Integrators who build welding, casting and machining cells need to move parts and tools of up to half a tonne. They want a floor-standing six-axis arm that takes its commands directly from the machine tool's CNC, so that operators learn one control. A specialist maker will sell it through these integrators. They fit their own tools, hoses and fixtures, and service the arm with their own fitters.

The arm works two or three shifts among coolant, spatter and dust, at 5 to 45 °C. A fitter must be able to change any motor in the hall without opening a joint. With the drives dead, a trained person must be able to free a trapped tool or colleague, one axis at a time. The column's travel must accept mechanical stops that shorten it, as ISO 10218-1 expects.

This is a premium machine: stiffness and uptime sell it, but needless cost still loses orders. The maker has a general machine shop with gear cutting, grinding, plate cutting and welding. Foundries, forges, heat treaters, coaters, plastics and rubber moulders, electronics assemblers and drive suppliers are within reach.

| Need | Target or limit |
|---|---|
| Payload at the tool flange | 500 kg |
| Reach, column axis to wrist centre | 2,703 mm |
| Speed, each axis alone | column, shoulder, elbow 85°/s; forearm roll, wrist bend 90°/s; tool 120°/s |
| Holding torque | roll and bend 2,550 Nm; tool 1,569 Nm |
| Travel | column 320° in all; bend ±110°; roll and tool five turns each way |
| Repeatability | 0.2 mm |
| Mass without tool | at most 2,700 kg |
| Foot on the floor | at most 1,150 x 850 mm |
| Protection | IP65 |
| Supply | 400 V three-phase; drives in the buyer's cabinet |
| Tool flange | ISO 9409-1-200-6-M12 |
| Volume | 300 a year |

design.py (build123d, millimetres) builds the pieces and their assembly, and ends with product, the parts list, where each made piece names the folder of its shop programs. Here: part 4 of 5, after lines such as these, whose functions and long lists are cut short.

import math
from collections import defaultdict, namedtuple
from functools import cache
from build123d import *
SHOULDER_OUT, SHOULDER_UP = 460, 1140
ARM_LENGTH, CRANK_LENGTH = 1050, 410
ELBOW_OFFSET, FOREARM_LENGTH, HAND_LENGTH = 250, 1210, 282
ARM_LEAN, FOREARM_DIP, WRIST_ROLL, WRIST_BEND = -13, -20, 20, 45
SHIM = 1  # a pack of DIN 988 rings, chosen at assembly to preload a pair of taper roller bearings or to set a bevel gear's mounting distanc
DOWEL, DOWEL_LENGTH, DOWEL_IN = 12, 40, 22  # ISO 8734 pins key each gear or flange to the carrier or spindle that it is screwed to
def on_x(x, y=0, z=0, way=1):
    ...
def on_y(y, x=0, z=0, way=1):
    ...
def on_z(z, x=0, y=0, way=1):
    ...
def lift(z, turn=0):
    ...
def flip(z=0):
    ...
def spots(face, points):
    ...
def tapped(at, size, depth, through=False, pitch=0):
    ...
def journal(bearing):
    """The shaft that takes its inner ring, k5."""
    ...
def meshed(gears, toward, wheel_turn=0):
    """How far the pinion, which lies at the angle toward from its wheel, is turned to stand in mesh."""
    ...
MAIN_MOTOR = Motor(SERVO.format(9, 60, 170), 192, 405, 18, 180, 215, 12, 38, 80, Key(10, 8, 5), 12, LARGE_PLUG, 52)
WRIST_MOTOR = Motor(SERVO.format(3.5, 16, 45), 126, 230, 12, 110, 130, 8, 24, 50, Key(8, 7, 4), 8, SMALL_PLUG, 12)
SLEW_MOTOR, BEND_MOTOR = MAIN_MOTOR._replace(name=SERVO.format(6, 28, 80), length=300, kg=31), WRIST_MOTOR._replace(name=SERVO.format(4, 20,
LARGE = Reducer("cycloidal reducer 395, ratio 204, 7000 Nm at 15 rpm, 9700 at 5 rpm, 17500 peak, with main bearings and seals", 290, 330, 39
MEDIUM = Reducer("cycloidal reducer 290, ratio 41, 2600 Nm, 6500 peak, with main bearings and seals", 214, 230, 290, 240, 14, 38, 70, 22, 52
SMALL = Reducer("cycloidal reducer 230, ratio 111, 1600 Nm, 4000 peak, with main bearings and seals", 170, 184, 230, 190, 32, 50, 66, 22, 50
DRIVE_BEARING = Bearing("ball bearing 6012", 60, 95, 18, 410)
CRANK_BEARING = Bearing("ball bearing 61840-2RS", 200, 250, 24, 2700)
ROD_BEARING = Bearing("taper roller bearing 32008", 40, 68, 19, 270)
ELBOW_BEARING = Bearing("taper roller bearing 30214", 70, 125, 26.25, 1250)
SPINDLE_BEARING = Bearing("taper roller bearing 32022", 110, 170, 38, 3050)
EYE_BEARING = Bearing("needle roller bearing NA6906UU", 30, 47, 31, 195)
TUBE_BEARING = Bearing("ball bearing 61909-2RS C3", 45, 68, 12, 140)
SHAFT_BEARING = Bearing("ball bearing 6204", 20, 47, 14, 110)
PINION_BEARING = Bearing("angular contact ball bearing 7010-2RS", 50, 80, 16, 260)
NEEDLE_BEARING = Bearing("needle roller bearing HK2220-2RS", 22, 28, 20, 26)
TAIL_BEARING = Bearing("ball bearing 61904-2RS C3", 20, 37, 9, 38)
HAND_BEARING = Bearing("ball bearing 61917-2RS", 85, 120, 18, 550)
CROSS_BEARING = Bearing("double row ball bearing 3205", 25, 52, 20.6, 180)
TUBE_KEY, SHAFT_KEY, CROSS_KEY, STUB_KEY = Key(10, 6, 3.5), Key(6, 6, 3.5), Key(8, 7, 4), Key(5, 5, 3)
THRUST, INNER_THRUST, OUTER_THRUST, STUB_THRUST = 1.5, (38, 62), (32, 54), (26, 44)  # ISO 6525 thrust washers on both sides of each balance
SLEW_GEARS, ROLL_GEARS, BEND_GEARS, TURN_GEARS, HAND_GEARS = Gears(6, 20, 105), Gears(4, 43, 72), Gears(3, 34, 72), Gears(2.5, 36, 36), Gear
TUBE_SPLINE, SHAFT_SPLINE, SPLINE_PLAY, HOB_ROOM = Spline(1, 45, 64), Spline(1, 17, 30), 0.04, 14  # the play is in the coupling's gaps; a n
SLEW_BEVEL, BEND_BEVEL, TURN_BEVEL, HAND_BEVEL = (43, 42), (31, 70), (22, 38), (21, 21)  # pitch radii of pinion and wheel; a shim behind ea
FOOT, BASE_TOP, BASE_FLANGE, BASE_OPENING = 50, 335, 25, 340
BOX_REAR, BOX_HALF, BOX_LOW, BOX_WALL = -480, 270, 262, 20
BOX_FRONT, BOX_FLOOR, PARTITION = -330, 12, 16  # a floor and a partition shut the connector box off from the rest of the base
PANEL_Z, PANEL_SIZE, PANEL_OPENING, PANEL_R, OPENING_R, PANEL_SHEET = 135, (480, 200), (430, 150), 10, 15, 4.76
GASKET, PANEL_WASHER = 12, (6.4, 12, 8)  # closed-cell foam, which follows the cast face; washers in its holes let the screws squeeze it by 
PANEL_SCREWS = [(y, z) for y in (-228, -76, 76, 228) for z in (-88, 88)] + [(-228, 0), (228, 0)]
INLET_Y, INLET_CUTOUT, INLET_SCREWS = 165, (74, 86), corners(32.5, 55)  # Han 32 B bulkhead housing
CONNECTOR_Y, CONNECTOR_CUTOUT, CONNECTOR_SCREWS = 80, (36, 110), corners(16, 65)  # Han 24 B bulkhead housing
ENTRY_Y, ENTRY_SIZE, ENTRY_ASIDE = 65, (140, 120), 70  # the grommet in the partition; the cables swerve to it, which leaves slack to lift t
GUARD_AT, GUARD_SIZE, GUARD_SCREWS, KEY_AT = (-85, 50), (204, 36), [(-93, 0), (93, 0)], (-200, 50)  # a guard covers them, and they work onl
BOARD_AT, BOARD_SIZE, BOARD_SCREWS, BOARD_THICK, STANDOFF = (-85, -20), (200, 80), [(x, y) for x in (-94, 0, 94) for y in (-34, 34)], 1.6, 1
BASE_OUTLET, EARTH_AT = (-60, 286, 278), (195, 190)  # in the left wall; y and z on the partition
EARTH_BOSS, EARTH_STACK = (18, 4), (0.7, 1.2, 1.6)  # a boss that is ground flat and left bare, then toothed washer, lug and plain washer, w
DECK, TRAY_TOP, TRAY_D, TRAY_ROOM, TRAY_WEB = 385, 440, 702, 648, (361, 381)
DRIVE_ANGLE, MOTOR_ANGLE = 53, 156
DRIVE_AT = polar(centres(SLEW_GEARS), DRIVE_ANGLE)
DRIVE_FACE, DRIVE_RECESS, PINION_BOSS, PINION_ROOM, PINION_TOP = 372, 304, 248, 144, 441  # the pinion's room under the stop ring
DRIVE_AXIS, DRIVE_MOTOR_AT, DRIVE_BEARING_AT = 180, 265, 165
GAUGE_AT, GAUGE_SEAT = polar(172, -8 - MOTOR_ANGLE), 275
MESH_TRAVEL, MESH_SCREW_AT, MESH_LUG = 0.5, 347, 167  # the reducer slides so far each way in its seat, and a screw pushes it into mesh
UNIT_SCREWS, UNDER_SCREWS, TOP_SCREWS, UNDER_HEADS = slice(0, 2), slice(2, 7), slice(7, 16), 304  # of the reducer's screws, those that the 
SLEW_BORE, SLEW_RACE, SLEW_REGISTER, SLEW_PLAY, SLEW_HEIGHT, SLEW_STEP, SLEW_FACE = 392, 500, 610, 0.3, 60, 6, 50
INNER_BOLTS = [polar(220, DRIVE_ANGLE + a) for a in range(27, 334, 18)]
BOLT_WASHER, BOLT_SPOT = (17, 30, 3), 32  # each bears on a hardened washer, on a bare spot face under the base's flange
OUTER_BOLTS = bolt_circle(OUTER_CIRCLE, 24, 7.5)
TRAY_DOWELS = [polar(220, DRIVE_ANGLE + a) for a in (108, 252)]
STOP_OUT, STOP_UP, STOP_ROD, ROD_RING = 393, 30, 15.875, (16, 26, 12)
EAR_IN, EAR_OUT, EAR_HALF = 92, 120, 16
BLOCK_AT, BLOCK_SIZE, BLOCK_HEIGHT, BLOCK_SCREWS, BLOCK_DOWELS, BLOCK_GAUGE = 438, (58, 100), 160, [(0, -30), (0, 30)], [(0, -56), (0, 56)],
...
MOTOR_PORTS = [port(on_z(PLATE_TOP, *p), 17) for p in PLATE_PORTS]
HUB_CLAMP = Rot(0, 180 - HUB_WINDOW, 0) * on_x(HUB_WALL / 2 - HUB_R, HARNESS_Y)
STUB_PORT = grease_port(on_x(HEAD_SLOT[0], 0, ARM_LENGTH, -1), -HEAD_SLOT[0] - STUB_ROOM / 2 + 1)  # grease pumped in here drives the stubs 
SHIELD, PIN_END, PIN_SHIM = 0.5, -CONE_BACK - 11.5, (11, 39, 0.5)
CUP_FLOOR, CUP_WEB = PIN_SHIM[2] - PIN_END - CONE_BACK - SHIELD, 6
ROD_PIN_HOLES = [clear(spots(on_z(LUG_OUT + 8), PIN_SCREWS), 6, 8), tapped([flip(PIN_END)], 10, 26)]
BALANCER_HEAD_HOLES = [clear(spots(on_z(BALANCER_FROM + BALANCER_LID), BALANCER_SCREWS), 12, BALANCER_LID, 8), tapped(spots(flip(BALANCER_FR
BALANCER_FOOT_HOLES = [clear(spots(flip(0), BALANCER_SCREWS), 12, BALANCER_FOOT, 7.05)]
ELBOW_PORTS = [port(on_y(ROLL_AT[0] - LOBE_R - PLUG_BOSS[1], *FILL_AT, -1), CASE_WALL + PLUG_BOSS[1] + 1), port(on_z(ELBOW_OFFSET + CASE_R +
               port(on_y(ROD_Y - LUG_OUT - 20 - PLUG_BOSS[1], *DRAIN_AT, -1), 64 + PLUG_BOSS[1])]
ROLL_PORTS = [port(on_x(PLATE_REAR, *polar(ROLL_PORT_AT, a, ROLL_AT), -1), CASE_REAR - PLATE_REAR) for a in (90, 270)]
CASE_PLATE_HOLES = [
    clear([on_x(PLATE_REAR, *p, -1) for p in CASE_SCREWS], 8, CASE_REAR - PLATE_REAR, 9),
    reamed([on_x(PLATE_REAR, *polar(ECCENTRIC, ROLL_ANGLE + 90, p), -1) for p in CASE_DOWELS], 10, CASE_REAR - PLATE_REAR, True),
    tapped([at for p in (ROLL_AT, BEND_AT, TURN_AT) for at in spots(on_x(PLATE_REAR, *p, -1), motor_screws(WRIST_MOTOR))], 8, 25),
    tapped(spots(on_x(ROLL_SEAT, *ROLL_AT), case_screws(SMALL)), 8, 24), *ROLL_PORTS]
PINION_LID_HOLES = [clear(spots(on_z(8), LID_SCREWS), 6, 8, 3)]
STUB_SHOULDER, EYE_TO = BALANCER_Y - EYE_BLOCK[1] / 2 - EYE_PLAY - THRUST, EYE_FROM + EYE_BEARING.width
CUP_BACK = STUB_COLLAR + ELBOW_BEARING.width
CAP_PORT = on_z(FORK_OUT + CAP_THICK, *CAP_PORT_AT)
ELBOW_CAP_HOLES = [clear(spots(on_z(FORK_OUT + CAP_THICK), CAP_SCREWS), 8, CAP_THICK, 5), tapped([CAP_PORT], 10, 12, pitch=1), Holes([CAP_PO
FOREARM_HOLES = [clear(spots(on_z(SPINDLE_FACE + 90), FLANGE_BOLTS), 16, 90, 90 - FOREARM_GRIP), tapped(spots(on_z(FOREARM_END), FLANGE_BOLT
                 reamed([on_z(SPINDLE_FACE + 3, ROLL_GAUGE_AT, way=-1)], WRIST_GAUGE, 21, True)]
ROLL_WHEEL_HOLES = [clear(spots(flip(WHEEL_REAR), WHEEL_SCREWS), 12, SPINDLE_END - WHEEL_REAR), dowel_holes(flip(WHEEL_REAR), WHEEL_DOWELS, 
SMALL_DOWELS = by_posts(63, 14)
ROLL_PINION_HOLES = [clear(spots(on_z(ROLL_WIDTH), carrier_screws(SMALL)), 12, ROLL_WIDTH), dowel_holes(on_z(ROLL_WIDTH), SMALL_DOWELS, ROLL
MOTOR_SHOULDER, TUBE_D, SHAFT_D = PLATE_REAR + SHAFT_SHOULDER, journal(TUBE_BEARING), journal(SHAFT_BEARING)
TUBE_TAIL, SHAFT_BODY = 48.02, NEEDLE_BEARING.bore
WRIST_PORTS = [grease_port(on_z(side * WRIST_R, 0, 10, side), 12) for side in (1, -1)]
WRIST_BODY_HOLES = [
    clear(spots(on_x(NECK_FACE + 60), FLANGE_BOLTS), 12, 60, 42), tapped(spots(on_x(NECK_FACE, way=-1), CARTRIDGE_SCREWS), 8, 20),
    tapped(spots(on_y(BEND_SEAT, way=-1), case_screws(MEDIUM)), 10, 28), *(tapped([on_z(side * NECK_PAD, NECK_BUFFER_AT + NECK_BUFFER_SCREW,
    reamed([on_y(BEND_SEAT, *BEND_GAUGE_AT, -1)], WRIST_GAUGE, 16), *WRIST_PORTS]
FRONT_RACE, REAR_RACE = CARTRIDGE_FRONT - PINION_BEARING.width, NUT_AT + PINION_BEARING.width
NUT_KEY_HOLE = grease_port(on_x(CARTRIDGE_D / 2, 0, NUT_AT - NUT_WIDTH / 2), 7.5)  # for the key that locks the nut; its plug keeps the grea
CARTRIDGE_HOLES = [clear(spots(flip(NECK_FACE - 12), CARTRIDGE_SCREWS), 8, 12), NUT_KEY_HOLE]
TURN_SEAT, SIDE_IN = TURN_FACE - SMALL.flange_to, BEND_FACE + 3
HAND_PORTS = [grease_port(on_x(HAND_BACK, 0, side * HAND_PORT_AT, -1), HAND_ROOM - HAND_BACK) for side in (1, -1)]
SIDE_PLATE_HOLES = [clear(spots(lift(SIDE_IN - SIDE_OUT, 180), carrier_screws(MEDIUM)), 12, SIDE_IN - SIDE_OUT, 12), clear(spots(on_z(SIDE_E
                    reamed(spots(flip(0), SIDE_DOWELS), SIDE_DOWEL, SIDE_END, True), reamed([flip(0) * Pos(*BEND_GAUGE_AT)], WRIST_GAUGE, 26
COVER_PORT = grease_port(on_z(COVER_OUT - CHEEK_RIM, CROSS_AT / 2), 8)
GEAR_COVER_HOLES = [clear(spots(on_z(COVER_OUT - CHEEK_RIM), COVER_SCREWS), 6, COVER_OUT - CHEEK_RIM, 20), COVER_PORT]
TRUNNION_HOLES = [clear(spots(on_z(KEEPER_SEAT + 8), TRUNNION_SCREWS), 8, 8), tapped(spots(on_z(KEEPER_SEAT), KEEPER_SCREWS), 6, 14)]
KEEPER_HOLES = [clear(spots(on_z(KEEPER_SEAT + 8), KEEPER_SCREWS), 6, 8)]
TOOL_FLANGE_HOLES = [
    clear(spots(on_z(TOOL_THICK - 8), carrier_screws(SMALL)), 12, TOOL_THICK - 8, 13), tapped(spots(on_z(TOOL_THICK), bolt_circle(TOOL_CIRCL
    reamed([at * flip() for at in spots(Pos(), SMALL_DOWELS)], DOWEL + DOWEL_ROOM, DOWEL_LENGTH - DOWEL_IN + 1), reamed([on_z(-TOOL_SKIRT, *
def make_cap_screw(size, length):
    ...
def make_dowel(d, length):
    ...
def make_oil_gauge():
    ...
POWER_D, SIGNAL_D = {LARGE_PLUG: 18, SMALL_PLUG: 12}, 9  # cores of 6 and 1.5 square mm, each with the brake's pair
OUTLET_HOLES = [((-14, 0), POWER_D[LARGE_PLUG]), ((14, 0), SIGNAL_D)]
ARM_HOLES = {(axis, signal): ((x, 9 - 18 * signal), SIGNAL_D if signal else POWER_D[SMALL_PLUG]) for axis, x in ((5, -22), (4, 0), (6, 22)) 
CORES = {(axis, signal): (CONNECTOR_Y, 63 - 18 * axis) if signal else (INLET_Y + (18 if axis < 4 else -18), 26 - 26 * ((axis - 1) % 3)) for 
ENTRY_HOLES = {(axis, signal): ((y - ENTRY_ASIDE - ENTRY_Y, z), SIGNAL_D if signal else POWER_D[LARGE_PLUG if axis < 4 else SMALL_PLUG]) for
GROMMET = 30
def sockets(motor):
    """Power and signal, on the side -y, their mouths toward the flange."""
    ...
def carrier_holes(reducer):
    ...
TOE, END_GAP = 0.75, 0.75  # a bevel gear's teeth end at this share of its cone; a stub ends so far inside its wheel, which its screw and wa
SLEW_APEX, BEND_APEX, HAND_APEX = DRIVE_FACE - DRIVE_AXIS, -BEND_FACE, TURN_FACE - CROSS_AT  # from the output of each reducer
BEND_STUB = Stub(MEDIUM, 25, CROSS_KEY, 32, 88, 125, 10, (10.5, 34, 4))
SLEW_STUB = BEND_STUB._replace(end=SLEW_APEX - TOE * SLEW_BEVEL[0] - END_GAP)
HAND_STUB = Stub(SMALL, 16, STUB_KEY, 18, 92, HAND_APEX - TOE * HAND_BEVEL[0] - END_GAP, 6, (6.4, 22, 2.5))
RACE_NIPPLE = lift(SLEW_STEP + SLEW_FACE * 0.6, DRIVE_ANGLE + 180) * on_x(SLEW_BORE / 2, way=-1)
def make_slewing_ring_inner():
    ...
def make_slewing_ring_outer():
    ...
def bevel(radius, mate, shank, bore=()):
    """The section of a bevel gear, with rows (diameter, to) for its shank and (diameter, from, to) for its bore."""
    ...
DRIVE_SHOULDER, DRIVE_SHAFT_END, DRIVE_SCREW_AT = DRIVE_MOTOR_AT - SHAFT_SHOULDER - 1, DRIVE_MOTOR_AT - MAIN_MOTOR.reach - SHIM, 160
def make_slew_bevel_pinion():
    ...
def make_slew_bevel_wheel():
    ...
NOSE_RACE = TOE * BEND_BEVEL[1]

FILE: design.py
def make_turn_bevel_pinion():
    """Its shank runs through the bend bevel pinion, in whose tail a ball bearing takes its thrust."""
    end = FOREARM_LENGTH - SHAFT_FRONT - 2
    with BuildPart() as pinion:
        turn(bevel(*TURN_BEVEL, [(28, NOSE_RACE - 3.5), (SHAFT_BODY, TAIL_RACE - SHIM), (journal(TAIL_BEARING), SHAFT_TEETH - 1), (major(SHAFT_SPLINE), end)]))
        splined(SHAFT_SPLINE, SHAFT_TEETH - 1, end)
    return pinion.part


CROSS_END, CROSS_KEY_AT, CROSS_KEY_LENGTH = HAND_GEAR_TO - 6.5, 82, 28
CROSS_SHAFT_HOLES = [tapped([on_z(CROSS_END)], 8, 24)]


def cross_shaft(radius, mate):
    with BuildPart() as shaft:
        turn(bevel(radius, mate, [(32, CROSS_SEAT - SHIM), (CROSS_BEARING.bore, CROSS_END)]))
        keyseat(CROSS_KEY, CROSS_BEARING.bore, CROSS_KEY_AT, CROSS_KEY_LENGTH)
        drill(CROSS_SHAFT_HOLES)
    return shaft.part


def make_turn_bevel_wheel():
    return cross_shaft(*TURN_BEVEL[::-1])


def make_hand_bevel_pinion():
    return cross_shaft(*HAND_BEVEL)


# ================================================================ where the units stand
SIDES = (1, -1)  # left with axis 2, right with axis 3
SLEW_OUT = Pos(*DRIVE_AT) * lift(DRIVE_FACE, meshed(SLEW_GEARS, DRIVE_ANGLE))
SLEW_IN = DRIVE * on_x(0, 0, DRIVE_AXIS) * lift(0, 180)
PANEL_SEAT = on_x(BOX_REAR, 0, PANEL_Z, -1)
PANEL = PANEL_SEAT * lift(PANEL_WASHER[2])
PANEL_FRONT, BOARD = PANEL * lift(PANEL_SHEET), PANEL * Pos(*BOARD_AT) * flip(-STANDOFF)
CHEEKS = [SHOULDER * on_y(s * PLATE_Y, way=s) * lift(0, 90 + 90 * s) for s in SIDES]
BRACKETS = [SHOULDER * on_y(s * (PLATE_Y + PLATE_TOP) + (s > 0) * ANCHOR_PLATE, way=-1) for s in SIDES]
ROD_ENDS = [CRANK * on_y(ROD_Y, -CRANK_LENGTH), ELBOW * on_y(ROD_Y, -CRANK_LENGTH, way=-1)]
BARRELS = [BALANCER * Pos(0, s * BALANCER_Y) * lift(0, 90 + 90 * s) for s in SIDES]
YOKES, PISTONS = ([at * lift(z) for at in BARRELS] for z in (-STRETCH.length, SPRING_SEAT + SPRING_LENGTH))
STUBS_AT, CAPS_AT = ([link * on_y(0, way=s) for s in SIDES] for link in (ARM * lift(ARM_LENGTH), ELBOW))
SHAFTS = ELBOW * on_x(0, *AXIS_AT)
FOREARM = SHAFTS * lift(0, WRIST_ROLL)
ROLL_OUT = ELBOW * on_x(ROLL_FACE, *ROLL_AT) * lift(0, meshed(ROLL_GEARS, ROLL_ANGLE, WRIST_ROLL))
BEND_IN, TURN_IN = (ELBOW * on_x(0, *at) * lift(0, meshed(gears, angle)) for at, gears, angle in ((BEND_AT, BEND_GEARS, BEND_ANGLE), (TURN_AT, TURN_GEARS, TURN_ANGLE)))
NECK, APEX = WRIST * on_x(0), SHAFTS * flip(FOREARM_LENGTH)
INNER_CROSS, OUTER_CROSS = HAND * on_y(0), HAND * on_y(0, CROSS_AT) * lift(0, meshed(HAND_GEARS, 0))
CROSS_SHAFTS, KEEPERS = [INNER_CROSS, OUTER_CROSS], [HAND * on_y(0, x) for x in (0, CROSS_AT)]
SIDE_PLATE, TOOL = HAND * on_y(SIDE_IN, way=-1), HAND * on_x(TURN_FACE)
ROD_STOPS = [ROD * on_x(-8, 0, ROD_BUFFER_AT), ARM * FLANK_SEAT]
NECK_STOPS = [WRIST * on_z(s * NECK_PAD, NECK_BUFFER_AT, 0, s) for s in SIDES]
LIMITERS = [*(at * Pos(0, y) for at in SHOULDER_STOPS for y in STOP_BUFFER_SCREWS), *(at * Pos(0, y) for at in ROD_STOPS for y in ROD_BUFFER_SCREWS),
            *(at * Pos(NECK_BUFFER_SCREW, 0) for at in NECK_STOPS)]
OIL_PORTS = [DRIVE * ANGLE_HOUSING_HOLES[-1].at[0], *(ELBOW * p.at[0] for p in ELBOW_PORTS), *(at * p.at[0] for at in CHEEKS for p in MOTOR_PORTS), lift(TRAY_TOP) * BLEED_PORT.at[0],
             *(ELBOW * p.at[0] for p in ROLL_PORTS)]

GREASE_PORTS = [*(WRIST * p.at[0] for p in WRIST_PORTS), HAND * on_y(CHEEK_RIM) * COVER_PORT.at[0], SLEW_OUT * lift(PINION_HEIGHT), ARM * STUB_PORT.at[0], *(at * CAP_PORT for at in CAPS_AT),
                NECK * NUT_KEY_HOLE.at[0] * lift(-0.3), *(HAND * p.at[0] for p in HAND_PORTS)]
NIPPLES = [MESH_NIPPLE, lift(DECK) * RACE_NIPPLE]
GUARD, STOP = PANEL_FRONT * on_z(PANEL_WASHER[2], *GUARD_AT), on_z(TRAY_TOP + STOP_UP, STOP_OUT)
OUTLETS = [on_y(BASE_OUTLET[1], *BASE_OUTLET[::2]) * lift(-GROMMET / 2), *(on_y(s * OUTLET_Y, *OUTLET, s) * lift(-GROMMET / 2, 90 + 90 * s) for s in SIDES)]
ENTRY = on_x(BOX_FRONT + (PARTITION - GROMMET) / 2, ENTRY_Y, PANEL_Z)
CLAMPS = [at * lift(-GROMMET / 2) for at in (on_x(HARNESS_LUG[0], HARNESS_Y, HARNESS_LUG[1]), ARM * HUB_CLAMP, ARM * on_z(ARM_SHELF[1], ARM_SHELF[0]) * lift(0, 90), ELBOW * on_x(PLATE_REAR + 12, 0, CABLE_LUG, -1))]

MAIN_MOTORS = [SLEW_IN * lift(DRIVE_MOTOR_AT), *(at * lift(PLATE_TOP) for at in CHEEKS)]
WRIST_MOTORS = [ELBOW * on_x(PLATE_REAR, *at, -1) * lift(0, 180) for at in (ROLL_AT, BEND_AT, TURN_AT)]
Mount = namedtuple("Mount", "name unit motor body at rotor")
AXES = [Mount("Slew", 0, SLEW_MOTOR, "base", MAIN_MOTORS[0], MAIN_MOTORS[0]),
        Mount("Shoulder", 0, MAIN_MOTOR, "turret", MAIN_MOTORS[1], MAIN_MOTORS[1]),
        Mount("Shoulder", 1, MAIN_MOTOR, "turret", MAIN_MOTORS[2], MAIN_MOTORS[2]),
        Mount("Wrist", 0, WRIST_MOTOR, "elbow", WRIST_MOTORS[0], WRIST_MOTORS[0]),
        Mount("Bend", 0, BEND_MOTOR, "elbow", WRIST_MOTORS[1], BEND_IN * flip(PLATE_REAR)),
        Mount("Wrist", 1, WRIST_MOTOR, "elbow", WRIST_MOTORS[2], TURN_IN * flip(PLATE_REAR))]
MOTORS = {name: [m for m in AXES if m.name == name] for name in ("Slew", "Shoulder", "Wrist", "Bend")}
POWER_PLUGS, SIGNAL_PLUGS = ([m.at * sockets(m.motor)[signal][1] for m in AXES] for signal in (0, 1))

# Axes 2 and 3, axes 1 and 5, axes 4 and 6
CASES = {LARGE: [at * lift(-LARGE.flange_to, 180 / LARGE.screws) for at in CHEEKS], MEDIUM: [DRIVE * flip(DRIVE_FACE), WRIST * on_y(BEND_FACE)],
         SMALL: [ELBOW * on_x(ROLL_FACE, *ROLL_AT, -1), TOOL * flip()]}
CARRIERS = {LARGE: [ARM * on_y(OUTPUT_Y), CRANK * on_y(-OUTPUT_Y, way=-1)], MEDIUM: [SLEW_OUT * flip(), HAND * on_y(BEND_FACE) * lift(0, 180)], SMALL: [ROLL_OUT * flip(), TOOL * flip()]}
INPUTS = list(zip((SLEW_STUB, BEND_STUB, HAND_STUB), (*CARRIERS[MEDIUM], CARRIERS[SMALL][1])))
STUB_KEYS = [at * in_keyseat(stub.key, stub.d, (stub.shoulder + stub.end) / 2) for stub, at in INPUTS]
BEVEL_WASHERS = [at * lift(stub.end + END_GAP) for stub, at in INPUTS]
TUBE_KEYSEAT, SHAFT_KEYSEAT = SHAFTS * in_keyseat(TUBE_KEY, TUBE_D, TUBE_KEY_AT), SHAFTS * in_keyseat(SHAFT_KEY, SHAFT_D, SHAFT_KEY_AT)
BEVEL_SHIMS = [SLEW_IN * lift(DRIVE_SHAFT_END), *(at * lift(BEND_STUB.shoulder) for at in CARRIERS[MEDIUM]), *(at * lift(CROSS_SEAT - SHIM) for at in CROSS_SHAFTS)]
DRIVE_DOWELS = [at * lift(-DOWEL_IN) for face, points in ((SLEW_OUT, PINION_DOWELS), (ROLL_OUT, SMALL_DOWELS), (TOOL, SMALL_DOWELS), (FOREARM * flip(SPINDLE_END), WHEEL_DOWELS)) for at in spots(face, points)]

BEARINGS = {
    "Drive bearing": (DRIVE_BEARING, [SLEW_IN * lift(DRIVE_BEARING_AT)]),
    "Crank bearing": (CRANK_BEARING, [ARM * on_y(HUB_RIGHT + 2)]),
    "Rod bearing": (ROD_BEARING, [at * way for at in ROD_ENDS for way in (lift(ROD_RIB), flip(-ROD_RIB))]),
    "Elbow bearing": (ELBOW_BEARING, [at * flip(CUP_BACK) for at in CAPS_AT]),
    "Eye bearing": (EYE_BEARING, [at * on_y(-EYE_BEARING.width / 2) for at in BARRELS + YOKES]),
    "Spindle bearing": (SPINDLE_BEARING, [SHAFTS * lift(FRONT_CUP), SHAFTS * flip(REAR_CUP)]),
    "Tube bearing": (TUBE_BEARING, [SHAFTS * flip(SPINDLE_END)]),
    "Shaft bearing": (SHAFT_BEARING, [SHAFTS * lift(SHAFT_REAR)]),
    "Pinion bearing": (PINION_BEARING, [NECK * lift(FRONT_RACE), NECK * lift(NUT_AT)]),
    "Nose bearing": (NEEDLE_BEARING, [APEX * lift(NOSE_RACE)]),
    "Tail bearing": (TAIL_BEARING, [APEX * lift(TAIL_RACE)]),
    "Steady bearing": (NEEDLE_BEARING, [SHAFTS * lift(z) for z in STEADIES]),
    "Hand bearing": (HAND_BEARING, [INNER_CROSS * flip(WRIST_LEFT)]),
    "Cross bearing": (CROSS_BEARING, [at * lift(CROSS_SEAT) for at in KEEPERS])}


def heads(holes, *frames):
    """Where screw heads bear in a group of holes."""
    return [frame * at * lift(-holes.sink) for frame in frames or [Pos()] for at in holes.at]


def rings(frames, z, points):
    return [at for frame in frames for at in spots(frame * lift(z), points)]


PLAIN_BOLTS = [p for p in CASE_BOLTS if p not in ANCHOR_BOLTS]
OUTWARD = [lambda points, s=s: [(-s * x, y) for x, y in points] for s in SIDES]
SCREWS = {  # ISO 4762: size, length and places
    "Slew case screw": (10, 55, heads(TRAY_CASE_HOLES)),
    "Slew under screw": (10, 70, heads(UNDER_HOLES, DRIVE)),
    "Slew unit screw": (10, 45, spots(DRIVE * lift(DRIVE_SEAT), DRIVE_SCREWS[UNIT_SCREWS])),
    "Mesh screw": (10, 40, [MESH * on_x(MEDIUM.flange / 2 + 40, 0, MESH_SCREW_AT)]),
    "Slew pinion screw": (12, 70, heads(SLEW_PINION_HOLES[0], SLEW_OUT)),
    "Slew bevel screw": (12, 50, [SLEW_IN * flip(DRIVE_SCREW_AT)]),
    "Bevel screw": (BEND_STUB.screw, 25, [at * lift(BEND_STUB.washer[2]) for at in BEVEL_WASHERS[:2]]),
    "Small bevel screw": (HAND_STUB.screw, 16, [BEVEL_WASHERS[2] * lift(HAND_STUB.washer[2])]),
    "Guard screw": (6, 20, spots(GUARD * lift(PANEL_SHEET), GUARD_SCREWS)),
    "Main motor screw": (12, 35, rings(MAIN_MOTORS, MAIN_MOTOR.flange, motor_screws(MAIN_MOTOR))),
    "Sleeve screw": (6, 20, heads(CABLE_SLEEVE_HOLES[0], lift(TRAY_WEB[1]))),
    "Zero block screw": (16, 45, spots(on_z(TRAY_TOP, BLOCK_AT, way=-1), BLOCK_SCREWS)),
    "Stop ring screw": (10, 35, heads(STOP_RING_HOLES[0], lift(TRAY_TOP))),
    "Outer ring bolt": (16, 70, spots(flip(DECK + SLEW_STEP + 17), OUTER_BOLTS)),
    "Inner ring bolt": (16, 100, [at * lift(BOLT_WASHER[2]) for at in BOLT_SEATS]),
    "Inlet screw": (5, 10, spots(PANEL_FRONT * on_z(4, INLET_Y), INLET_SCREWS)),
    "Connector screw": (4, 8, spots(PANEL_FRONT * on_z(4, CONNECTOR_Y), CONNECTOR_SCREWS)),
    "Standoff screw": (3, 10, spots(PANEL_FRONT * Pos(*BOARD_AT), BOARD_SCREWS)),
    "Board screw": (3, 6, spots(BOARD * lift(BOARD_THICK), BOARD_SCREWS)),
    "Earth screw": (6, 16, [EARTH * lift(sum(EARTH_STACK))]),
    "Panel screw": (6, 25, spots(PANEL_FRONT, PANEL_SCREWS)),
    "Bracket screw": (10, 45, heads(HARNESS_BRACKET_HOLES[0], lift(TURRET_LEDGE + 2))),
    "Buffer screw": (8, 20, [at * lift(LIMITER[1][2]) for at in LIMITERS]),
    "Carrier bolt": (16, 130, heads(carrier_holes(LARGE)[0], *CARRIERS[LARGE])),
    "Case bolt": (12, 60, [at for cheek, seen in zip(CHEEKS, OUTWARD) for at in rings([cheek], PLATE_THICK - PLATE_SINK, seen(PLAIN_BOLTS))]),
    "Anchor bolt": (12, 130, [at for cheek, seen in zip(CHEEKS, OUTWARD) for at in rings([cheek], PLATE_TOP + ANCHOR_PLATE, seen(ANCHOR_BOLTS))]),
    "Anchor screw": (10, 35, rings(CHEEKS, PLATE_TOP + ANCHOR_PLATE, ANCHOR_SCREWS)),
    "Large gear screw": (12, 90, [at * flip(LARGE.gears_from) for at in CASES[LARGE]]),
    "Rod pin screw": (6, 20, heads(ROD_PIN_HOLES[0], *ROD_ENDS)),
    "Pin cup screw": (10, 20, [at * flip(PIN_END - PIN_SHIM[2] - CUP_WEB) for at in ROD_ENDS]),
    "Counterweight bolt": (16, 80, [ROD * on_x(ROD_PAD - WEIGHT_WEB, y, z, -1) for y, z in WEIGHT_BOLTS]),
    "Piston screw": (20, 60, [at * lift(PISTON_THICK) for at in PISTONS]),
    "Balancer head screw": (12, 60, heads(BALANCER_HEAD_HOLES[0], *BARRELS)),
    "Balancer foot screw": (12, 60, heads(BALANCER_FOOT_HOLES[0], *(at * lift(SPRING_SEAT - BALANCER_FOOT) for at in BARRELS))),
    "Stub screw": (12, 25, [at * lift(EYE_TO + THRUST + 4) for at in STUBS_AT]),
    "Elbow cap screw": (8, 20, heads(ELBOW_CAP_HOLES[0], *CAPS_AT)),
    "Roll wheel screw": (12, 60, heads(ROLL_WHEEL_HOLES[0], FOREARM)),
    "Forearm bolt": (16, 40, heads(FOREARM_HOLES[0], FOREARM)),
    "Cartridge screw": (8, 25, heads(CARTRIDGE_HOLES[0], NECK)),
    "Wrist bolt": (12, 40, heads(WRIST_BODY_HOLES[0], WRIST)),
    "Small case screw": (8, 35, rings([at * flip() for at in CASES[SMALL]], -SMALL.flange_from, case_screws(SMALL))),
    "Roll pinion screw": (12, 70, heads(ROLL_PINION_HOLES[0], ROLL_OUT)),
    "Case plate screw": (8, 40, heads(CASE_PLATE_HOLES[0], ELBOW)),
    "Small gear screw": (8, 50, [CASES[SMALL][0] * flip(SMALL.gears_from)]),
    "Bend pinion screw": (8, 60, [BEND_IN * lift(BEND_PLANE + GEAR_WIDTH + 5)]),
    "Turn pinion screw": (8, 25, [TURN_IN * lift(TURN_PLANE + GEAR_WIDTH + 4)]),
    "Wrist motor screw": (8, 30, rings(WRIST_MOTORS, WRIST_MOTOR.flange, motor_screws(WRIST_MOTOR))),
    "Lid screw": (6, 16, heads(PINION_LID_HOLES[0], ELBOW * on_x(CASE_FRONT + 3, *ROLL_AT))),
    "Bend case screw": (10, 45, rings([CASES[MEDIUM][1] * flip()], -MEDIUM.flange_from, case_screws(MEDIUM))),
    "Keeper screw": (6, 16, heads(KEEPER_HOLES[0], *KEEPERS)),
    "Trunnion screw": (8, 25, heads(TRUNNION_HOLES[0], INNER_CROSS)),
    "Hand gear screw": (8, 20, [at * lift(HAND_GEAR_TO - 2) for at in KEEPERS]),
    "Cover screw": (6, 16, heads(GEAR_COVER_HOLES[0], HAND * on_y(CHEEK_RIM))),
    "Side carrier screw": (12, 35, heads(SIDE_PLATE_HOLES[0], SIDE_PLATE)),
    "Side plate screw": (12, 30, heads(SIDE_PLATE_HOLES[1], SIDE_PLATE)),
    "Tool flange screw": (12, 30, heads(TOOL_FLANGE_HOLES[0], TOOL))}


def screw(name):
    return make_cap_screw(*SCREWS[name][:2])


# ================================================================ the list of pieces
SLEWING_RING = "sealed crossed roller slewing ring 392 x 642 x 66, external gear module 6, 105 teeth, induction-hardened and ground"
BUTTON = "panel push button 16 mm, momentary, two poles, flush, IP67, 3 A"
KEY_SWITCH = "panel key switch 16 mm, spring return, key free only when off, IP65, 5 A"


def made(material, finish, *names):
    return {name: {"folder": name.lower().replace(" ", "_"), "material": material, "finish": finish} for name in names}


def bought(name, kg, finish="bright steel", material="steel C45", **more):
    return {"bought": name, "material": material, "finish": finish, "grams": round(1000 * kg, 1), **more}


def thread(at, d, pitch, start, end, male=False):
    return {"male": male, "d": d, "pitch": pitch, "from": list((at * lift(start)).position), "to": list((at * lift(end)).position)}


def threads(groups):
    return [thread(at, h.d, h.pitch, -h.sink, -h.depth) for h in groups if h.pitch for at in h.at]


def motor_pieces(size, motor):
    return {f"{size} motor case": bought(motor.name, 0.44 * motor.kg, "black paint", "aluminium 6063-T6", threads=[thread(at, plug.thread, plug.pitch, 0, -10, True) for plug, at in sockets(motor)]),
            f"{size} stator": bought(motor.name, 0.23 * motor.kg, "copper", "copper windings on electrical steel"),
            f"{size} rotor": bought(motor.name, 0.21 * motor.kg, threads=threads([tapped([flip(-motor.reach)], motor.end_screw, 36)])),
            f"{size} motor bearing": bought(motor.name, 0.01 * motor.kg, "ground steel", "bearing steel 100Cr6"),
            f"{size} brake": bought(motor.name, 0.08 * motor.kg, "blackened steel"),
            f"{size} encoder": bought(motor.name, 0.02 * motor.kg, "green plastic", "PBT-GF30")}


def reducer_pieces(size, reducer):
    steel = dict(finish="ground steel", material="bearing steel 100Cr6")
    return {f"{size} reducer case": bought(reducer.name, 0.35 * reducer.kg, "silver paint", "alloy steel 42CrMo4"),
            f"{size} carrier": bought(reducer.name, 0.34 * reducer.kg, material="alloy steel 42CrMo4", threads=threads(carrier_holes(reducer))),
            f"{size} main bearing": bought(reducer.name, 0.035 * reducer.kg, **steel), f"{size} cycloidal disc": bought(reducer.name, 0.075 * reducer.kg, **steel),
            f"{size} eccentric shaft": bought(reducer.name, 0.02 * reducer.kg, **steel)}


def bevel_set(radii, pinion, wheel):
    """From a gear cutter, with the shanks as drawn. pinion and wheel: name, kilograms and threads."""
    name = f"spiral bevel gearbox set, pitch diameters {2 * radii[0]} and {2 * radii[1]}, lapped as a pair"
    return {piece: bought(name, kg, "ground steel", "case-hardening steel 16MnCr5", threads=cut) for piece, kg, cut in (pinion, wheel)}


def seal_piece(seal, kg):
    return bought(f"rotary shaft seal {seal.shaft} x {seal.outside} x {seal.width}, type A, nbr", kg, "black rubber", "rubber NBR")


def plug_piece(plug, insert, kg):
    return bought(f"keyed servo plug M{plug.thread}, {insert}", kg, "nickel", "zinc", threads=[thread(Pos(), plug.thread, plug.pitch, -8, 0)])


def shim_piece(bore, outside):
    return bought(f"shim ring {bore} x {outside} x {SHIM}, steel, DIN 988", 6.2e-6 * (outside ** 2 - bore ** 2))


def thrust_piece(bore, outside):
    return bought(f"thrust washer {bore} x {outside} x {THRUST}, steel-backed bronze with PTFE, ISO 6525", 9e-6 * (outside ** 2 - bore ** 2), "bronze", "sintered bronze")


def circlip_piece(clip, kg):
    return bought(f"bore circlip DIN 472 {clip.bore} x {clip.thick}, groove {clip.groove} x {clip.width}", kg, "blackened steel", "spring steel", flexible=True)


def dowel_piece(d):
    return bought(f"hardened dowel pin {d} m6 x {DOWEL_LENGTH}, steel, ISO 8734", 6.1e-6 * d * d * DOWEL_LENGTH, "ground steel", "bearing steel 100Cr6")


def key_piece(key, length):
    return bought(f"parallel key DIN6885 A {key.width} x {key.height} x {length}, steel C45", 7.5e-6 * key.width * key.height * length)


# ================================================================ bodies, joins and the order of assembly
BODIES, JOINS = defaultdict(list), []
UP, DOWN = lift(0), flip()


def copies(name, unit=0, count=1):
    """The copies of a piece in one of several like units."""
    return [f"{name}-{unit * count + k + 1}" for k in range(count)]


def put(body, names, frame=None, travel=0, into=None, how="press"):
    """A step: copies of one body come along the frame's z axis, and may be joined to another copy."""
    names = [names] if isinstance(names, str) else names
    return together({body: names}, frame, travel, [[name, into, how] for name in names if into])


def together(parts, frame=None, travel=0, joins=()):
    for body, names in parts.items():
        BODIES[body] += names
    JOINS.extend(joins)
    return {"put": sum(parts.values(), []), **(approach(frame, travel) if frame else {})}


def approach(frame, travel):
    return {"from": list(Plane(frame).z_dir), "travel": travel}


def put_along(body, name, *moves):
    """moves: a frame and a travel along its z axis each, from the copy's place outward."""
    return {**put(body, name), "path": [list(Plane(frame).z_dir * travel) for frame, travel in moves]}


def screw_in(body, name, unit=0, units=1):
    size, length, places = SCREWS[name]
    count = len(places) // units
    return put(body, copies(name, unit, count), places[unit * count], length + size)

def screw_in_sideways(body, name, axis, rise):
    """Bolts between two flanges: each is brought in from the side, and then along the axis."""
    aside = lambda at: (at.position - Plane(axis).origin - Plane(axis).z_dir * Plane(axis).to_local_coords(at.position).Z) * 2
    return [{**put(body, copies(name, k)), "path": [list(Plane(axis).z_dir * rise), list(aside(at))]} for k, at in enumerate(SCREWS[name][2])]


def built_aside(name, steps, frame, travel):
    return [{"group": name, "steps": steps}, {"put": ["@" + name], **approach(frame, travel)}]


def fit_bearing(name, unit, outer, inner, frame, travel):
    """outer and inner: the ring's body, and the copy that it is pressed into or onto, if any."""
    parts = {outer[0]: copies(name + " outer ring", unit), inner[0]: copies(name + " inner ring", unit)}
    return together(parts, frame, travel, [[parts[body][0], seat, "press"] for body, seat in (outer, inner) if seat])


def fit_motor(axis):
    m = AXES[axis - 1]
    fixed = [c for part, count in (("motor case", 1), ("stator", 1), ("motor bearing", 2), ("brake", 1), ("encoder", 1)) for c in copies(f"{m.name} {part}", m.unit, count)]
    return together({m.body: fixed, f"rotor {axis}": copies(f"{m.name} rotor", m.unit)})


def fit_reducer(size, unit, on, output, frame=None, travel=0, driven=None):
    parts = {on: copies(f"{size} reducer case", unit) + copies(f"{size} main bearing", unit, 2),
             output: copies(f"{size} carrier", unit) + copies(f"{size} cycloidal disc", unit, 2) + copies(f"{size} eccentric shaft", unit, 3)}
    return together({**parts, **(driven or {})}, frame, travel)


def fit_buffer(body, buffer, unit, units):
    count = len(LIMITERS) // units
    at = LIMITERS[unit * count]
    return [put(body, buffer, at, 20), put(body, copies("Limiter", unit, count), at, 70), screw_in(body, "Buffer screw", unit, units)]


def slip_key(body, name, at, axis, travel):
    """A key comes along the axis, and is then pushed into its seat."""
    return put_along(body, name, (at, 5), (axis, travel))


def fit_dowels(body, first, count, into, through=0):
    """through: the width of a gear that is screwed on first, and through which they are driven once their holes are reamed."""
    return put(body, [f"Drive dowel-{first + k + 1}" for k in range(count)], DRIVE_DOWELS[first], 30 + through, into)


def input_steps(k, body, shaft, shim, key, wheel):
    """Shim, key, bevel wheel, washer and screw go on a reducer's input shaft."""
    stub, frame = INPUTS[k]
    travel, (name, unit, units) = stub.end - stub.shoulder + 10, ("Bevel", k, 2) if stub.reducer is MEDIUM else ("Small bevel", 0, 1)
    return [put(body, shim, frame, travel), slip_key(body, key, STUB_KEYS[k], frame, travel), put(body, wheel, frame, travel, shaft),
            put(body, copies(name + " washer", unit), frame, 10), screw_in(body, name + " screw", unit, units)]


def base_steps():
    return [
        put("base", "Base-1"),
        put("base", copies("Tray dowel", 0, 2), UP, 50, "Base-1"), put("base", "Outlet grommet-1", OUTLETS[0], 60, "Base-1"),
        *built_aside("gear tray", [put("base", "Gear tray-1"), put("base", copies("Ring dowel", 0, 2), UP, 30, "Gear tray-1")], UP, 60),
        {"group": "axis 1 drive", "steps": [
            put("base", "Angle housing-1"),
            *built_aside("axis 1 reducer", [
                fit_reducer("Medium", 0, "base", "slew pinion", driven={"slew input": ["Long input shaft-1"]}),
                *input_steps(0, "slew input", "Long input shaft-1", "Bevel shim-2", "Stub key-1", "Slew bevel wheel-1")], UP, 150),
            screw_in("base", "Slew unit screw"), put("slew pinion", "Slew pinion-1", UP, 30), screw_in("slew pinion", "Slew pinion screw"),
            put("slew pinion", "Grease plug-4", UP, 12), fit_dowels("slew pinion", 0, 3, "Medium carrier-1", PINION_HEIGHT),
            put("base", "Oil plug-1", DOWN, 20)]},
        {"put": ["@axis 1 drive"], "path": [[0, 0, DRIVE_SEAT - PINION_TOP - 0.5], [0, 400, 0]]},
        screw_in("base", "Slew case screw"), screw_in("base", "Slew under screw"),
        *built_aside("mesh screw", [put("base", "Mesh screw-1"), put("base", "Mesh nut-1", MESH * on_x(0, way=-1), 40)], MESH * on_x(0), 40),
        *built_aside("axis 1 motor", [
            fit_motor(1),
            *built_aside("axis 1 pinion", [
                put("rotor 1", "Slew bevel pinion-1"), put("rotor 1", "Bevel shim-1", SLEW_IN, 90),
                fit_bearing("Drive bearing", 0, ("base", None), ("rotor 1", "Slew bevel pinion-1"), SLEW_IN, 110)], SLEW_IN * flip(), 90),
            screw_in("rotor 1", "Slew bevel screw")], SLEW_IN, 250),
        screw_in("base", "Main motor screw", 0, 3), put("base", "Oil gauge-1", UP, 20), put("base", "Grease nipple-1", NIPPLES[0], 12),
        put("base", "Cable sleeve-1", UP, 40), screw_in("base", "Sleeve screw"),
        *built_aside("stop ring", [
            put("base", "Stop ring-1"), put("base", copies("Ring dowel", 1, 2), UP, 30, "Stop ring-1"), put("base", "Zero block-1", UP, 20), screw_in("base", "Zero block screw"),
            put("base", copies("Stop buffer", 0, 2), UP, 40, "Stop ring-1", "glue"), put("shuttle", "Stop shuttle-1", UP, 170),
            put("base", "Stop rod-1", on_y(0, way=-1), 2 * EAR_OUT + 10, "Stop ring-1", "glue")], UP, 100),
        screw_in("base", "Stop ring screw"), put("base", "Oil plug-9", UP, 20),
        *built_aside("turret", [
            put("turret", "Turret-1"), put("base", "Ring seal-1", DOWN, 20, "Stop ring-1"),
            *built_aside("slewing ring", [together({"turret": ["Slewing ring outer ring-1"], "base": ["Slewing ring inner ring-1"]}), put("base", "Grease nipple-2", NIPPLES[1], 12)], DOWN, 20),
            screw_in("turret", "Outer ring bolt")], UP, 150),
        put("base", copies("Ring bolt washer", 0, len(INNER_BOLTS)), DOWN, 20), screw_in("base", "Inner ring bolt"),
        put("turret", "Harness bracket-1", UP, 20), screw_in("turret", "Bracket screw"),
        *fit_buffer("turret", "Shoulder buffer-1", 0, 5), *fit_buffer("turret", "Shoulder buffer-2", 1, 5)]


def harness_steps():
    return [
        *(put("turret", copies("Outlet grommet", k), OUTLETS[k], 60, "Turret-1") for k in (1, 2)),
        *(put(body, copies("Arm grommet", k), CLAMPS[k] * flip() if k < 2 else CLAMPS[k], 35, into)
          for k, (body, into) in enumerate((("turret", "Turret-1"), ("arm", "Lower arm-1"), ("arm", "Lower arm-1"), ("elbow", "Case plate-1")))),
        put("base", "Box grommet-1", PANEL, 40, "Base-1"),
        *(put(m.body, copies("Main power plug" if k < 3 else "Wrist power plug", k % 3) + copies("Signal plug", k), SIGNAL_PLUGS[k], 15) for k, m in enumerate(AXES)),
        *(put("base", name, EARTH, 10) for name in ("Earth washer-1", "Earth lug-1", "Lug washer-1")), screw_in("base", "Earth screw"),
        put("base", "Panel gasket-1", PANEL, 20), put("base", copies("Panel washer", 0, len(PANEL_SCREWS)), PANEL, 10),
        *built_aside("connector panel", [
            put("base", "Connector panel-1"), put("base", ["Power inlet-1", "Signal connector-1"], PANEL, 30), screw_in("base", "Inlet screw"), screw_in("base", "Connector screw"),
            put("base", [*copies("Brake button", 0, 6), "Key switch-1"], PANEL, 45), put("base", copies("Button nut", 0, 7), BOARD, 40),
            put("base", copies("Standoff", 0, len(BOARD_SCREWS)), BOARD, 10), screw_in("base", "Standoff screw"),
            put("base", "Brake board-1", BOARD, 20), screw_in("base", "Board screw")], PANEL, 60),
        screw_in("base", "Panel screw"),
        put("base", ["Panel washer-11", "Panel washer-12"], PANEL, 10), put("base", "Button guard-1", PANEL, 30), screw_in("base", "Guard screw")]


def shoulder_steps():
    steps = built_aside("arm and crank", [
        put("arm", "Lower arm-1"), put("arm", "Grease plug-5", GREASE_PORTS[4], 12), *fit_buffer("arm", "Rod buffer-2", 3, 5),
        *built_aside("crank", [put("crank", "Crank-1"), fit_bearing("Crank bearing", 0, ("arm", "Lower arm-1"), ("crank", "Crank-1"), CHEEKS[0], 40)], CHEEKS[1], 40)], UP, 500)
    for k, (link, cheek) in enumerate(zip(("arm", "crank"), CHEEKS)):
        steps += [
            fit_reducer("Large", k, "turret", link, cheek, 130), screw_in(link, "Carrier bolt", k, 2),
            put("turret", copies("Motor plate", k), cheek, 30), screw_in("turret", "Case bolt", k, 2), put("turret", copies("Oil plug", k + 2, 2), cheek, 20),
            *built_aside(f"axis {k + 2} motor", [
                fit_motor(k + 2), put(f"rotor {k + 2}", copies("Large input gear", k), cheek * flip(), 90),
                screw_in(f"rotor {k + 2}", "Large gear screw", k, 2)], cheek, 170),
            screw_in("turret", "Main motor screw", k + 1, 3)]
    return steps


def wrist_steps():
    rear = NECK * flip()
    return [
        put("forearm", "Wrist body-1"),
        *built_aside("bevel cartridge", [
            put("forearm", "Pinion cartridge-1"),
            fit_bearing("Pinion bearing", 0, ("forearm", "Pinion cartridge-1"), ("bend tube", "Bend bevel pinion-1"), NECK, 30),
            *built_aside("bend bevel pinion", [put("bend tube", "Bend bevel pinion-1"), put("bend tube", "Pinion shim-1", rear, 270)], NECK, 270),
            put("bend tube", "Bearing spacer-1", rear, 250),
            fit_bearing("Pinion bearing", 1, ("forearm", "Pinion cartridge-1"), ("bend tube", "Bend bevel pinion-1"), rear, 120),
            put("bend tube", "Lock nut-1", rear, 100), put("forearm", "Grease plug-8", GREASE_PORTS[7], 12),
            fit_bearing("Nose bearing", 0, ("bend tube", "Bend bevel pinion-1"), ("turn shaft", None), NECK, 30),
            put("turn shaft", "Turn bevel pinion-1", NECK, 310), put("turn shaft", "Tail shim-1", rear, 60),
            fit_bearing("Tail bearing", 0, ("bend tube", None), ("turn shaft", "Turn bevel pinion-1"), rear, 60),
            put("bend tube", "Tail circlip-1", rear, 50, "Bend bevel pinion-1", "snap"), put("turn shaft", "Tail spacer-1", rear, 50),
            put("turn shaft", "Shaft coupling-1", rear, 45, "Turn bevel pinion-1"), put("bend tube", "Tube coupling-1", rear, 120, "Bend bevel pinion-1")], rear, 300),
        screw_in("forearm", "Cartridge screw"),
        fit_bearing("Hand bearing", 0, ("forearm", "Wrist body-1"), ("hand", "Trunnion-1"), INNER_CROSS, 30),
        *built_aside("axis 5 reducer", [
            fit_reducer("Medium", 1, "forearm", "hand", driven={"bend input": ["Medium input shaft-1"]}),
            *input_steps(1, "bend input", "Medium input shaft-1", "Bevel shim-3", "Stub key-2", "Bend bevel wheel-1")], SIDE_PLATE, 120),
        screw_in("forearm", "Bend case screw"), *(put("forearm", copies("Grease plug", k), GREASE_PORTS[k], 12) for k in (0, 1))]


def hand_steps():
    steps = built_aside("hand housing", [put("hand", "Hand housing-1"), put("hand", ["Grease plug-9", "Grease plug-10"], TOOL * flip(), 12)], TOOL, 300)
    for k, (body, seat, shaft, gear) in enumerate((("inner cross shaft", "Trunnion-1", "Turn bevel wheel-1", "Hand wheel-1"), ("outer cross shaft", "Hand housing-1", "Hand bevel pinion-1", "Hand pinion-1"))):
        bearing = fit_bearing("Cross bearing", k, ("hand", seat), (body, shaft), INNER_CROSS, 100)
        shim, key = put(body, copies("Bevel shim", k + 3), INNER_CROSS, 100), slip_key(body, copies("Cross key", k), CROSS_SHAFTS[k] * on_x(0), INNER_CROSS, 60)
        if k:
            steps += [*built_aside(body, [put(body, shaft), shim, bearing, key], INNER_CROSS, 130)]
        else:
            steps += [*built_aside(body, [put("hand", seat), put(body, shaft, SIDE_PLATE, 110), shim, bearing, key], INNER_CROSS, 130), screw_in("hand", "Trunnion screw")]
        steps += [put("hand", copies("Bearing keeper", k), INNER_CROSS, 80), screw_in("hand", "Keeper screw", k, 2), put(body, gear, INNER_CROSS, 80),
                  put(body, copies("Hand gear washer", k), INNER_CROSS, 20), screw_in(body, "Hand gear screw", k, 2)]
    return steps + [
        put("hand", "Gear cover-1", INNER_CROSS, 20), screw_in("hand", "Cover screw"), put("hand", "Grease plug-3", INNER_CROSS, 12),
        put("hand", copies("Side dowel", 0, 2), SIDE_PLATE, 30, "Hand housing-1"), put("hand", "Side plate-1", SIDE_PLATE, 30), screw_in("hand", "Side carrier screw"), screw_in("hand", "Side plate screw"),
        *built_aside("axis 6 reducer", [
            fit_reducer("Small", 1, "hand", "flange", driven={"turn input": ["Small input shaft-1"]}), fit_dowels("flange", 6, 3, "Small carrier-2"),
            *input_steps(2, "turn input", "Small input shaft-1", "Stub shim-1", "Small stub key-1", "Hand bevel wheel-1")], TOOL, 100),
        screw_in("hand", "Small case screw", 1, 2), put("flange", "Tool flange-1", TOOL, 40), screw_in("flange", "Tool flange screw")]


def upper_arm_steps():
    rear = SHAFTS * flip()
    steadies = [step for k, z in enumerate(STEADIES) for step in built_aside(f"steady {k + 1}", [
        put("bend tube", copies("Steady bush", k), into="Bend tube-1", how="glue"),
        fit_bearing("Steady bearing", k, ("bend tube", f"Steady bush-{k + 1}"), ("turn shaft", None), rear, 30)], SHAFTS, TUBE_FRONT - z + 10)]
    return [
        put("elbow", "Elbow housing-1"),
        fit_bearing("Spindle bearing", 0, ("elbow", "Elbow housing-1"), ("forearm", "Spindle-1"), SHAFTS, 70), put("elbow", "Spindle seal-1", SHAFTS, 20, "Elbow housing-1"), put("forearm", "Spindle-1", SHAFTS, 330),
        fit_bearing("Spindle bearing", 1, ("elbow", "Elbow housing-1"), ("forearm", "Spindle-1"), rear, 280), put("forearm", "Spindle shim-1", rear, 240), fit_dowels("forearm", 9, 4, "Spindle-1"),
        put("forearm", "Forearm-1", SHAFTS, 20), *screw_in_sideways("forearm", "Forearm bolt", SHAFTS, 90),
        *built_aside("roll wheel", [
            put("forearm", "Roll wheel-1"), fit_bearing("Tube bearing", 0, ("forearm", "Roll wheel-1"), ("bend tube", "Bend tube-1"), SHAFTS, 80),
            *built_aside("bend tube", [
                put("bend tube", "Bend tube-1"), *steadies, put("bend tube", "Tube seal-1", rear, 15, "Bend tube-1")], SHAFTS, 190),
            put("forearm", "Wheel seal-1", rear, 110, "Roll wheel-1")], rear, 1250),
        screw_in("forearm", "Roll wheel screw"), slip_key("bend tube", "Tube key-1", TUBE_KEYSEAT, rear, 80), put("bend tube", "Bend wheel-1", rear, 90, "Bend tube-1"),
        put("elbow", copies("Case dowel", 0, 2), rear, 30, "Elbow housing-1", "glue"),
        *built_aside("case plate", [
            put("elbow", "Case plate-1"), fit_bearing("Shaft bearing", 0, ("elbow", "Case plate-1"), ("turn shaft", "Turn shaft-1"), SHAFTS, 30),
            put("elbow", "Shaft circlip-1", SHAFTS, 15, "Case plate-1", "snap"),
            *built_aside("turn shaft", [
                put("turn shaft", "Turn shaft-1"), put("turn shaft", "Rear shaft key-1", SHAFT_KEYSEAT, 10), put("turn shaft", "Turn wheel-1", rear, 60, "Turn shaft-1")], SHAFTS, 40),
            put("elbow", "End cap-1", rear, 15, "Case plate-1"),
            fit_reducer("Small", 0, "elbow", "roll pinion", SHAFTS, 50), screw_in("elbow", "Small case screw", 0, 2),
            put("roll pinion", "Roll pinion-1", SHAFTS, 30), screw_in("roll pinion", "Roll pinion screw"), fit_dowels("roll pinion", 3, 3, "Small carrier-1", ROLL_WIDTH)], rear, 1280),
        screw_in("elbow", "Case plate screw"), put("elbow", ["Oil plug-10", "Oil plug-11"], rear, 20),
        *built_aside("wrist", wrist_steps(), SHAFTS, 120), *screw_in_sideways("forearm", "Wrist bolt", SHAFTS, 75), *hand_steps(),
        *fit_buffer("forearm", "Neck buffer-1", 8, 10), *fit_buffer("forearm", "Neck buffer-2", 9, 10),
        *built_aside("axis 4 motor", [fit_motor(4), put("rotor 4", "Small input gear-1", SHAFTS, 60), screw_in("rotor 4", "Small gear screw")], rear, 110),
        *(step for k, name in ((1, "Bend"), (2, "Turn")) for step in built_aside(f"axis {k + 4} motor", [
            fit_motor(k + 4), put(f"rotor {k + 4}", f"{name} pinion-1", SHAFTS, 60),
            put(f"rotor {k + 4}", copies("Pinion washer", k - 1), SHAFTS, 10), screw_in(f"rotor {k + 4}", f"{name} pinion screw")], rear, 110)),
        screw_in("elbow", "Wrist motor screw"), put("elbow", "Pinion lid-1", SHAFTS, 15), screw_in("elbow", "Lid screw"),
        *(put("elbow", copies("Oil plug", k), OIL_PORTS[k], 20) for k in (1, 2, 3))]


def elbow_steps():
    return [step for k, at in enumerate(CAPS_AT) for step in (
        put("arm", copies("Elbow stub", k), at, 130, "Lower arm-1"), put("elbow", copies("Fork seal", k), at, 220, "Elbow housing-1"),
        fit_bearing("Elbow bearing", k, ("elbow", "Elbow housing-1"), ("arm", f"Elbow stub-{k + 1}"), at, 200), put("elbow", copies("Elbow shim", k), at, 180),
        *built_aside(f"elbow cap {k + 1}", [put("elbow", copies("Elbow cap", k)), put("elbow", copies("Cap seal", k), at * flip(), 30, f"Elbow cap-{k + 1}")], at, 180),
        screw_in("elbow", "Elbow cap screw", k, 2), put("elbow", copies("Grease plug", k + 5), at, 12))]


def rod_steps():
    ends = list(enumerate(zip(("crank", "elbow"), ROD_ENDS)))
    rod = [step for k, (link, at) in ends for n, way in enumerate((at, at * flip())) for step in (
        fit_bearing("Rod bearing", 2 * k + n, ("rod", "Rear rod-1"), (link, None), way, 30), put(link, copies("Grease shield", 2 * k + n), way, 10))]
    return [
        *built_aside("rear rod", [put("rod", "Rear rod-1"), *rod, *fit_buffer("rod", "Rod buffer-1", 2, 5)], ELBOW * Rot(0, -100, 0), 200),
        *(step for k, (link, at) in ends for step in (
            put(link, copies("Rod pin", k), at, 100), screw_in(link, "Rod pin screw", k, 2),
            *(put_along(link, copies(name, k), (at * flip(), 40), (at * on_x(0, way=-1), 120)) for name in ("Pin shim", "Pin cup")), screw_in(link, "Pin cup screw", k, 2))),
        put("rod", "Counterweight-1", ROD * on_x(0, way=-1), 200), screw_in("rod", "Counterweight bolt")]


def balancer_steps(k):
    barrel, ram, at, cheek, one = f"barrel {k + 1}", f"ram {k + 1}", BARRELS[k], CHEEKS[k], lambda name: f"{name}-{k + 1}"
    return [
        put("turret", one("Anchor pin"), cheek, 30), put("turret", copies("Inner thrust washer", k + 2), cheek, 65), put("arm", one("Inner thrust washer"), cheek, 70),
        *built_aside(f"balancer {k + 1}", [
            put(barrel, one("Balancer tube")),
            *built_aside(f"balancer foot {k + 1}", [put(barrel, one("Balancer foot")), put(barrel, one("Guide bush"), at, 30, one("Balancer foot"))], at * flip(), 60),
            screw_in(barrel, "Balancer foot screw", k, 2), put(barrel, one("Outer spring"), at, 580), put(barrel, one("Inner spring"), at, 580), put(barrel, one("Spring guide"), at, 540),
            *built_aside(f"piston {k + 1}", [
                put(ram, one("Piston")), put(ram, one("Piston ring"), at * flip(), 40, one("Piston")), put(ram, one("Piston rod"), at * flip(), 30), screw_in(ram, "Piston screw", k, 2)], at, 620),
            put(ram, one("Yoke stud"), at * flip(), 50), put(ram, one("Yoke"), at * flip(), 50),
            put(barrel, one("Balancer head"), at, 30), screw_in(barrel, "Balancer head screw", k, 2),
            fit_bearing("Eye bearing", k, (barrel, one("Balancer head")), ("arm", None), cheek, 80),
            fit_bearing("Eye bearing", k + 2, (ram, one("Yoke")), ("turret", one("Anchor pin")), cheek, 40)], cheek, 110),
        put("arm", one("Stub thrust washer"), cheek, 50), put("arm", one("Stub washer"), cheek, 50), screw_in("arm", "Stub screw", k, 2), put("turret", one("Outer thrust washer"), cheek, 30),
        put("turret", copies("Anchor spacer", k, len(ANCHOR_BOLTS)), cheek, 60), put("turret", one("Anchor bracket"), cheek, 40),
        screw_in("turret", "Anchor bolt", k, 2), screw_in("turret", "Anchor screw", k, 2), put(barrel, copies("Blanking screw", k, 2), at, 20)]


def hinge(name, on, moves, frame, span=None, sense=1):
    return {"name": name, "type": "hinge", "on": on, "moves": moves, "at": list(frame.position), "axis": list(Plane(frame).z_dir * sense), **({"range": span} if span else {})}


def idler(body, on, frame):
    return hinge(body, on, body, frame)


def pin(first, second, frame):
    return {"between": [first, second], "at": list(frame.position), "axis": list(Plane(frame).z_dir)}


def geared(follows, drive, ratio, *between, unit=False):
    return {"follows": follows, "drive": drive, "ratio": ratio, "between": list(between), **({"unit": True} if unit else {})}


def spur(gears):
    return -gears.wheel / gears.pinion


def drive(axis, rated, peak, speed, turns_with=None):
    m = AXES[axis - 1]
    return {"joint": f"axis {axis}", "by": copies(f"{m.name} stator", m.unit) + copies(f"{m.name} rotor", m.unit), "rated": rated, "peak": peak, "speed": speed, "brake": True,
            **({"with": f"axis {turns_with}"} if turns_with else {})}


def stretch(lean):
    """How far a balancer is pulled out, from the pose as drawn, when the lower arm leans so far."""
    return math.sqrt(ARM_LENGTH ** 2 + ANCHOR_UP ** 2 - 2 * ARM_LENGTH * ANCHOR_UP * math.cos(math.radians(lean))) - STRETCH.length


# ================================================================ cables, inside
def via(body, point, way, frame=Pos()):
    return [body, list((frame * Pos(*point)).position), list((frame * Pos(*way)).position - frame.position)]


def cable(d, through, finish="black rubber"):
    return {"d": d, "finish": finish, "through": through}


def through_grommet(body, frame, at, way=1):
    return [via(body, (*at, z), (0, 0, way), frame) for z in (0, GROMMET)[::way]]


def from_connector(signal, axis):
    y, z = CORES[axis, signal]
    return [via("base", (y, -z, PANEL_SHEET - 16), (0, 0, -1), PANEL), *through_grommet("base", ENTRY, ENTRY_HOLES[axis, signal][0])]


def up_the_sleeve(signal, axis):
    y, z = ENTRY_HOLES[axis, signal][0]
    return [via(body, (-0.8 * z, 0.55 * y, height), (0, 0, 1)) for body, height in (("base", 345), ("turret", 500))]


def to_slew_motor(signal):
    return [via("base", (-180, 120, 170 + 20 * signal), (1, 0, 0.5)), *through_grommet("base", OUTLETS[0], OUTLET_HOLES[signal][0]), via("base", (-95 + 35 * signal, 380 + 15 * signal, 302), (-0.55, 1, 0.1))]


def to_shoulder_motor(signal, axis):
    side = SIDES[axis - 2]
    apart = side * (0.5 - signal) * 24
    return [*through_grommet("turret", OUTLETS[axis - 1], OUTLET_HOLES[signal][0]), via("turret", (OUTLET[0] + 75 + apart, side * 395, OUTLET[1] + 75), (0.8, 0, 1)),
            via("turret", (SHOULDER_OUT - 30 + apart, side * 410, 1000), (0.4, side, 0.5))]


# The loops that hang in the turret and behind the elbow, each about 650 long, as x, y, z and heading; they are nearly straight at the ends of axes 2 and 3
SHOULDER_LOOP = [(140, HARNESS_Y, 655, -85), (208, HARNESS_Y, 582, 0), (280, HARNESS_Y, 650, 78), (335, HARNESS_Y, 860, 72)]
ELBOW_LOOP = [(-51, 0, 845, 94), (-113, 0, 905, 180), (-175, 0, 843, 268), (-236, 0, 783, 180), (-297, 0, 843, 91), (-299, 0, 982, 91)]


def to_wrist_motor(signal, axis):
    hole = ARM_HOLES[axis, signal][0]
    bundle = lambda body, rows, link=Pos(): [via(body, (*hole, 0), (0, 0, 1), link * Pos(x, y, z) * Rot(0, -heading, 0) * on_x(0)) for x, y, z, heading in rows]
    path = [*bundle("turret", [(-30, HARNESS_Y - 20, 645, 90)]), *through_grommet("turret", CLAMPS[0], hole), *bundle("turret", SHOULDER_LOOP), *through_grommet("arm", CLAMPS[1], hole),
            *bundle("arm", [(-50, 70, 40, 90), (-50, 0, 600, 90)], ARM), *through_grommet("arm", CLAMPS[2], hole), *bundle("arm", ELBOW_LOOP, ARM), *through_grommet("elbow", CLAMPS[3], hole)]
    behind = PLATE_REAR - 64 + 16 * signal
    return path + [via("elbow", (behind, 0, 110), (0, 0, 1), ELBOW), via("elbow", (behind + 12, -75, 265), (0, -1, 0.5), ELBOW)] * (axis == 4)


def motor_cable(axis, signal):
    way = to_slew_motor(signal) if axis == 1 else up_the_sleeve(signal, axis) + (to_shoulder_motor(signal, axis) if axis < 4 else to_wrist_motor(signal, axis))
    m = AXES[axis - 1]
    plug, at = sockets(m.motor)[signal]
    return cable(SIGNAL_D if signal else POWER_D[plug], [*from_connector(signal, axis), *way, via(m.body, (0, 0, plug.length), (0, 0, -1), m.at * at)])


# The earth lead hangs in a loop, which lets the panel come 180 away with the earth still on
EARTH_LOOP = [((-440, 222, 140), (0.1, 0.1, -1)), ((-434, 226, 85), (0.1, 0, -1)), ((-398, 222, 48), (1, -0.1, 0)), ((-362, 206, 88), (0.2, -0.2, 1))]


def board_cable(d, terminal, end, *over):
    """From a header of the board, in an arch through points and ways over it, to the back of the panel."""
    return cable(d, [via("base", (*terminal, BOARD_THICK + 8), (0, 0, 1), BOARD), *(via("base", *point, PANEL) for point in over), via("base", end, (0, 0, 1), PANEL)], "grey plastic")


if __name__ == "__main__":
    assembly = Compound(children=[
        Pos() * make_base(),  # Base-1
        *[on_z(BASE_TOP - 24, *p) * make_dowel(16, 45) for p in TRAY_DOWELS],  # Tray dowel
        Pos() * make_gear_tray(),  # Gear tray-1
        DRIVE * make_angle_housing(),  # Angle housing-1
        DRIVE * on_z(GAUGE_SEAT, *GAUGE_AT) * make_oil_gauge(),  # Oil gauge-1
        SLEW_IN * make_slew_bevel_pinion(),  # Slew bevel pinion-1
        CARRIERS[MEDIUM][0] * flip(SLEW_APEX) * make_slew_bevel_wheel(),  # Slew bevel wheel-1
        SLEW_OUT * make_slew_pinion(),  # Slew pinion-1
        lift(DECK) * make_slewing_ring_inner(),  # Slewing ring inner ring-1
        lift(DECK) * make_slewing_ring_outer(),  # Slewing ring outer ring-1
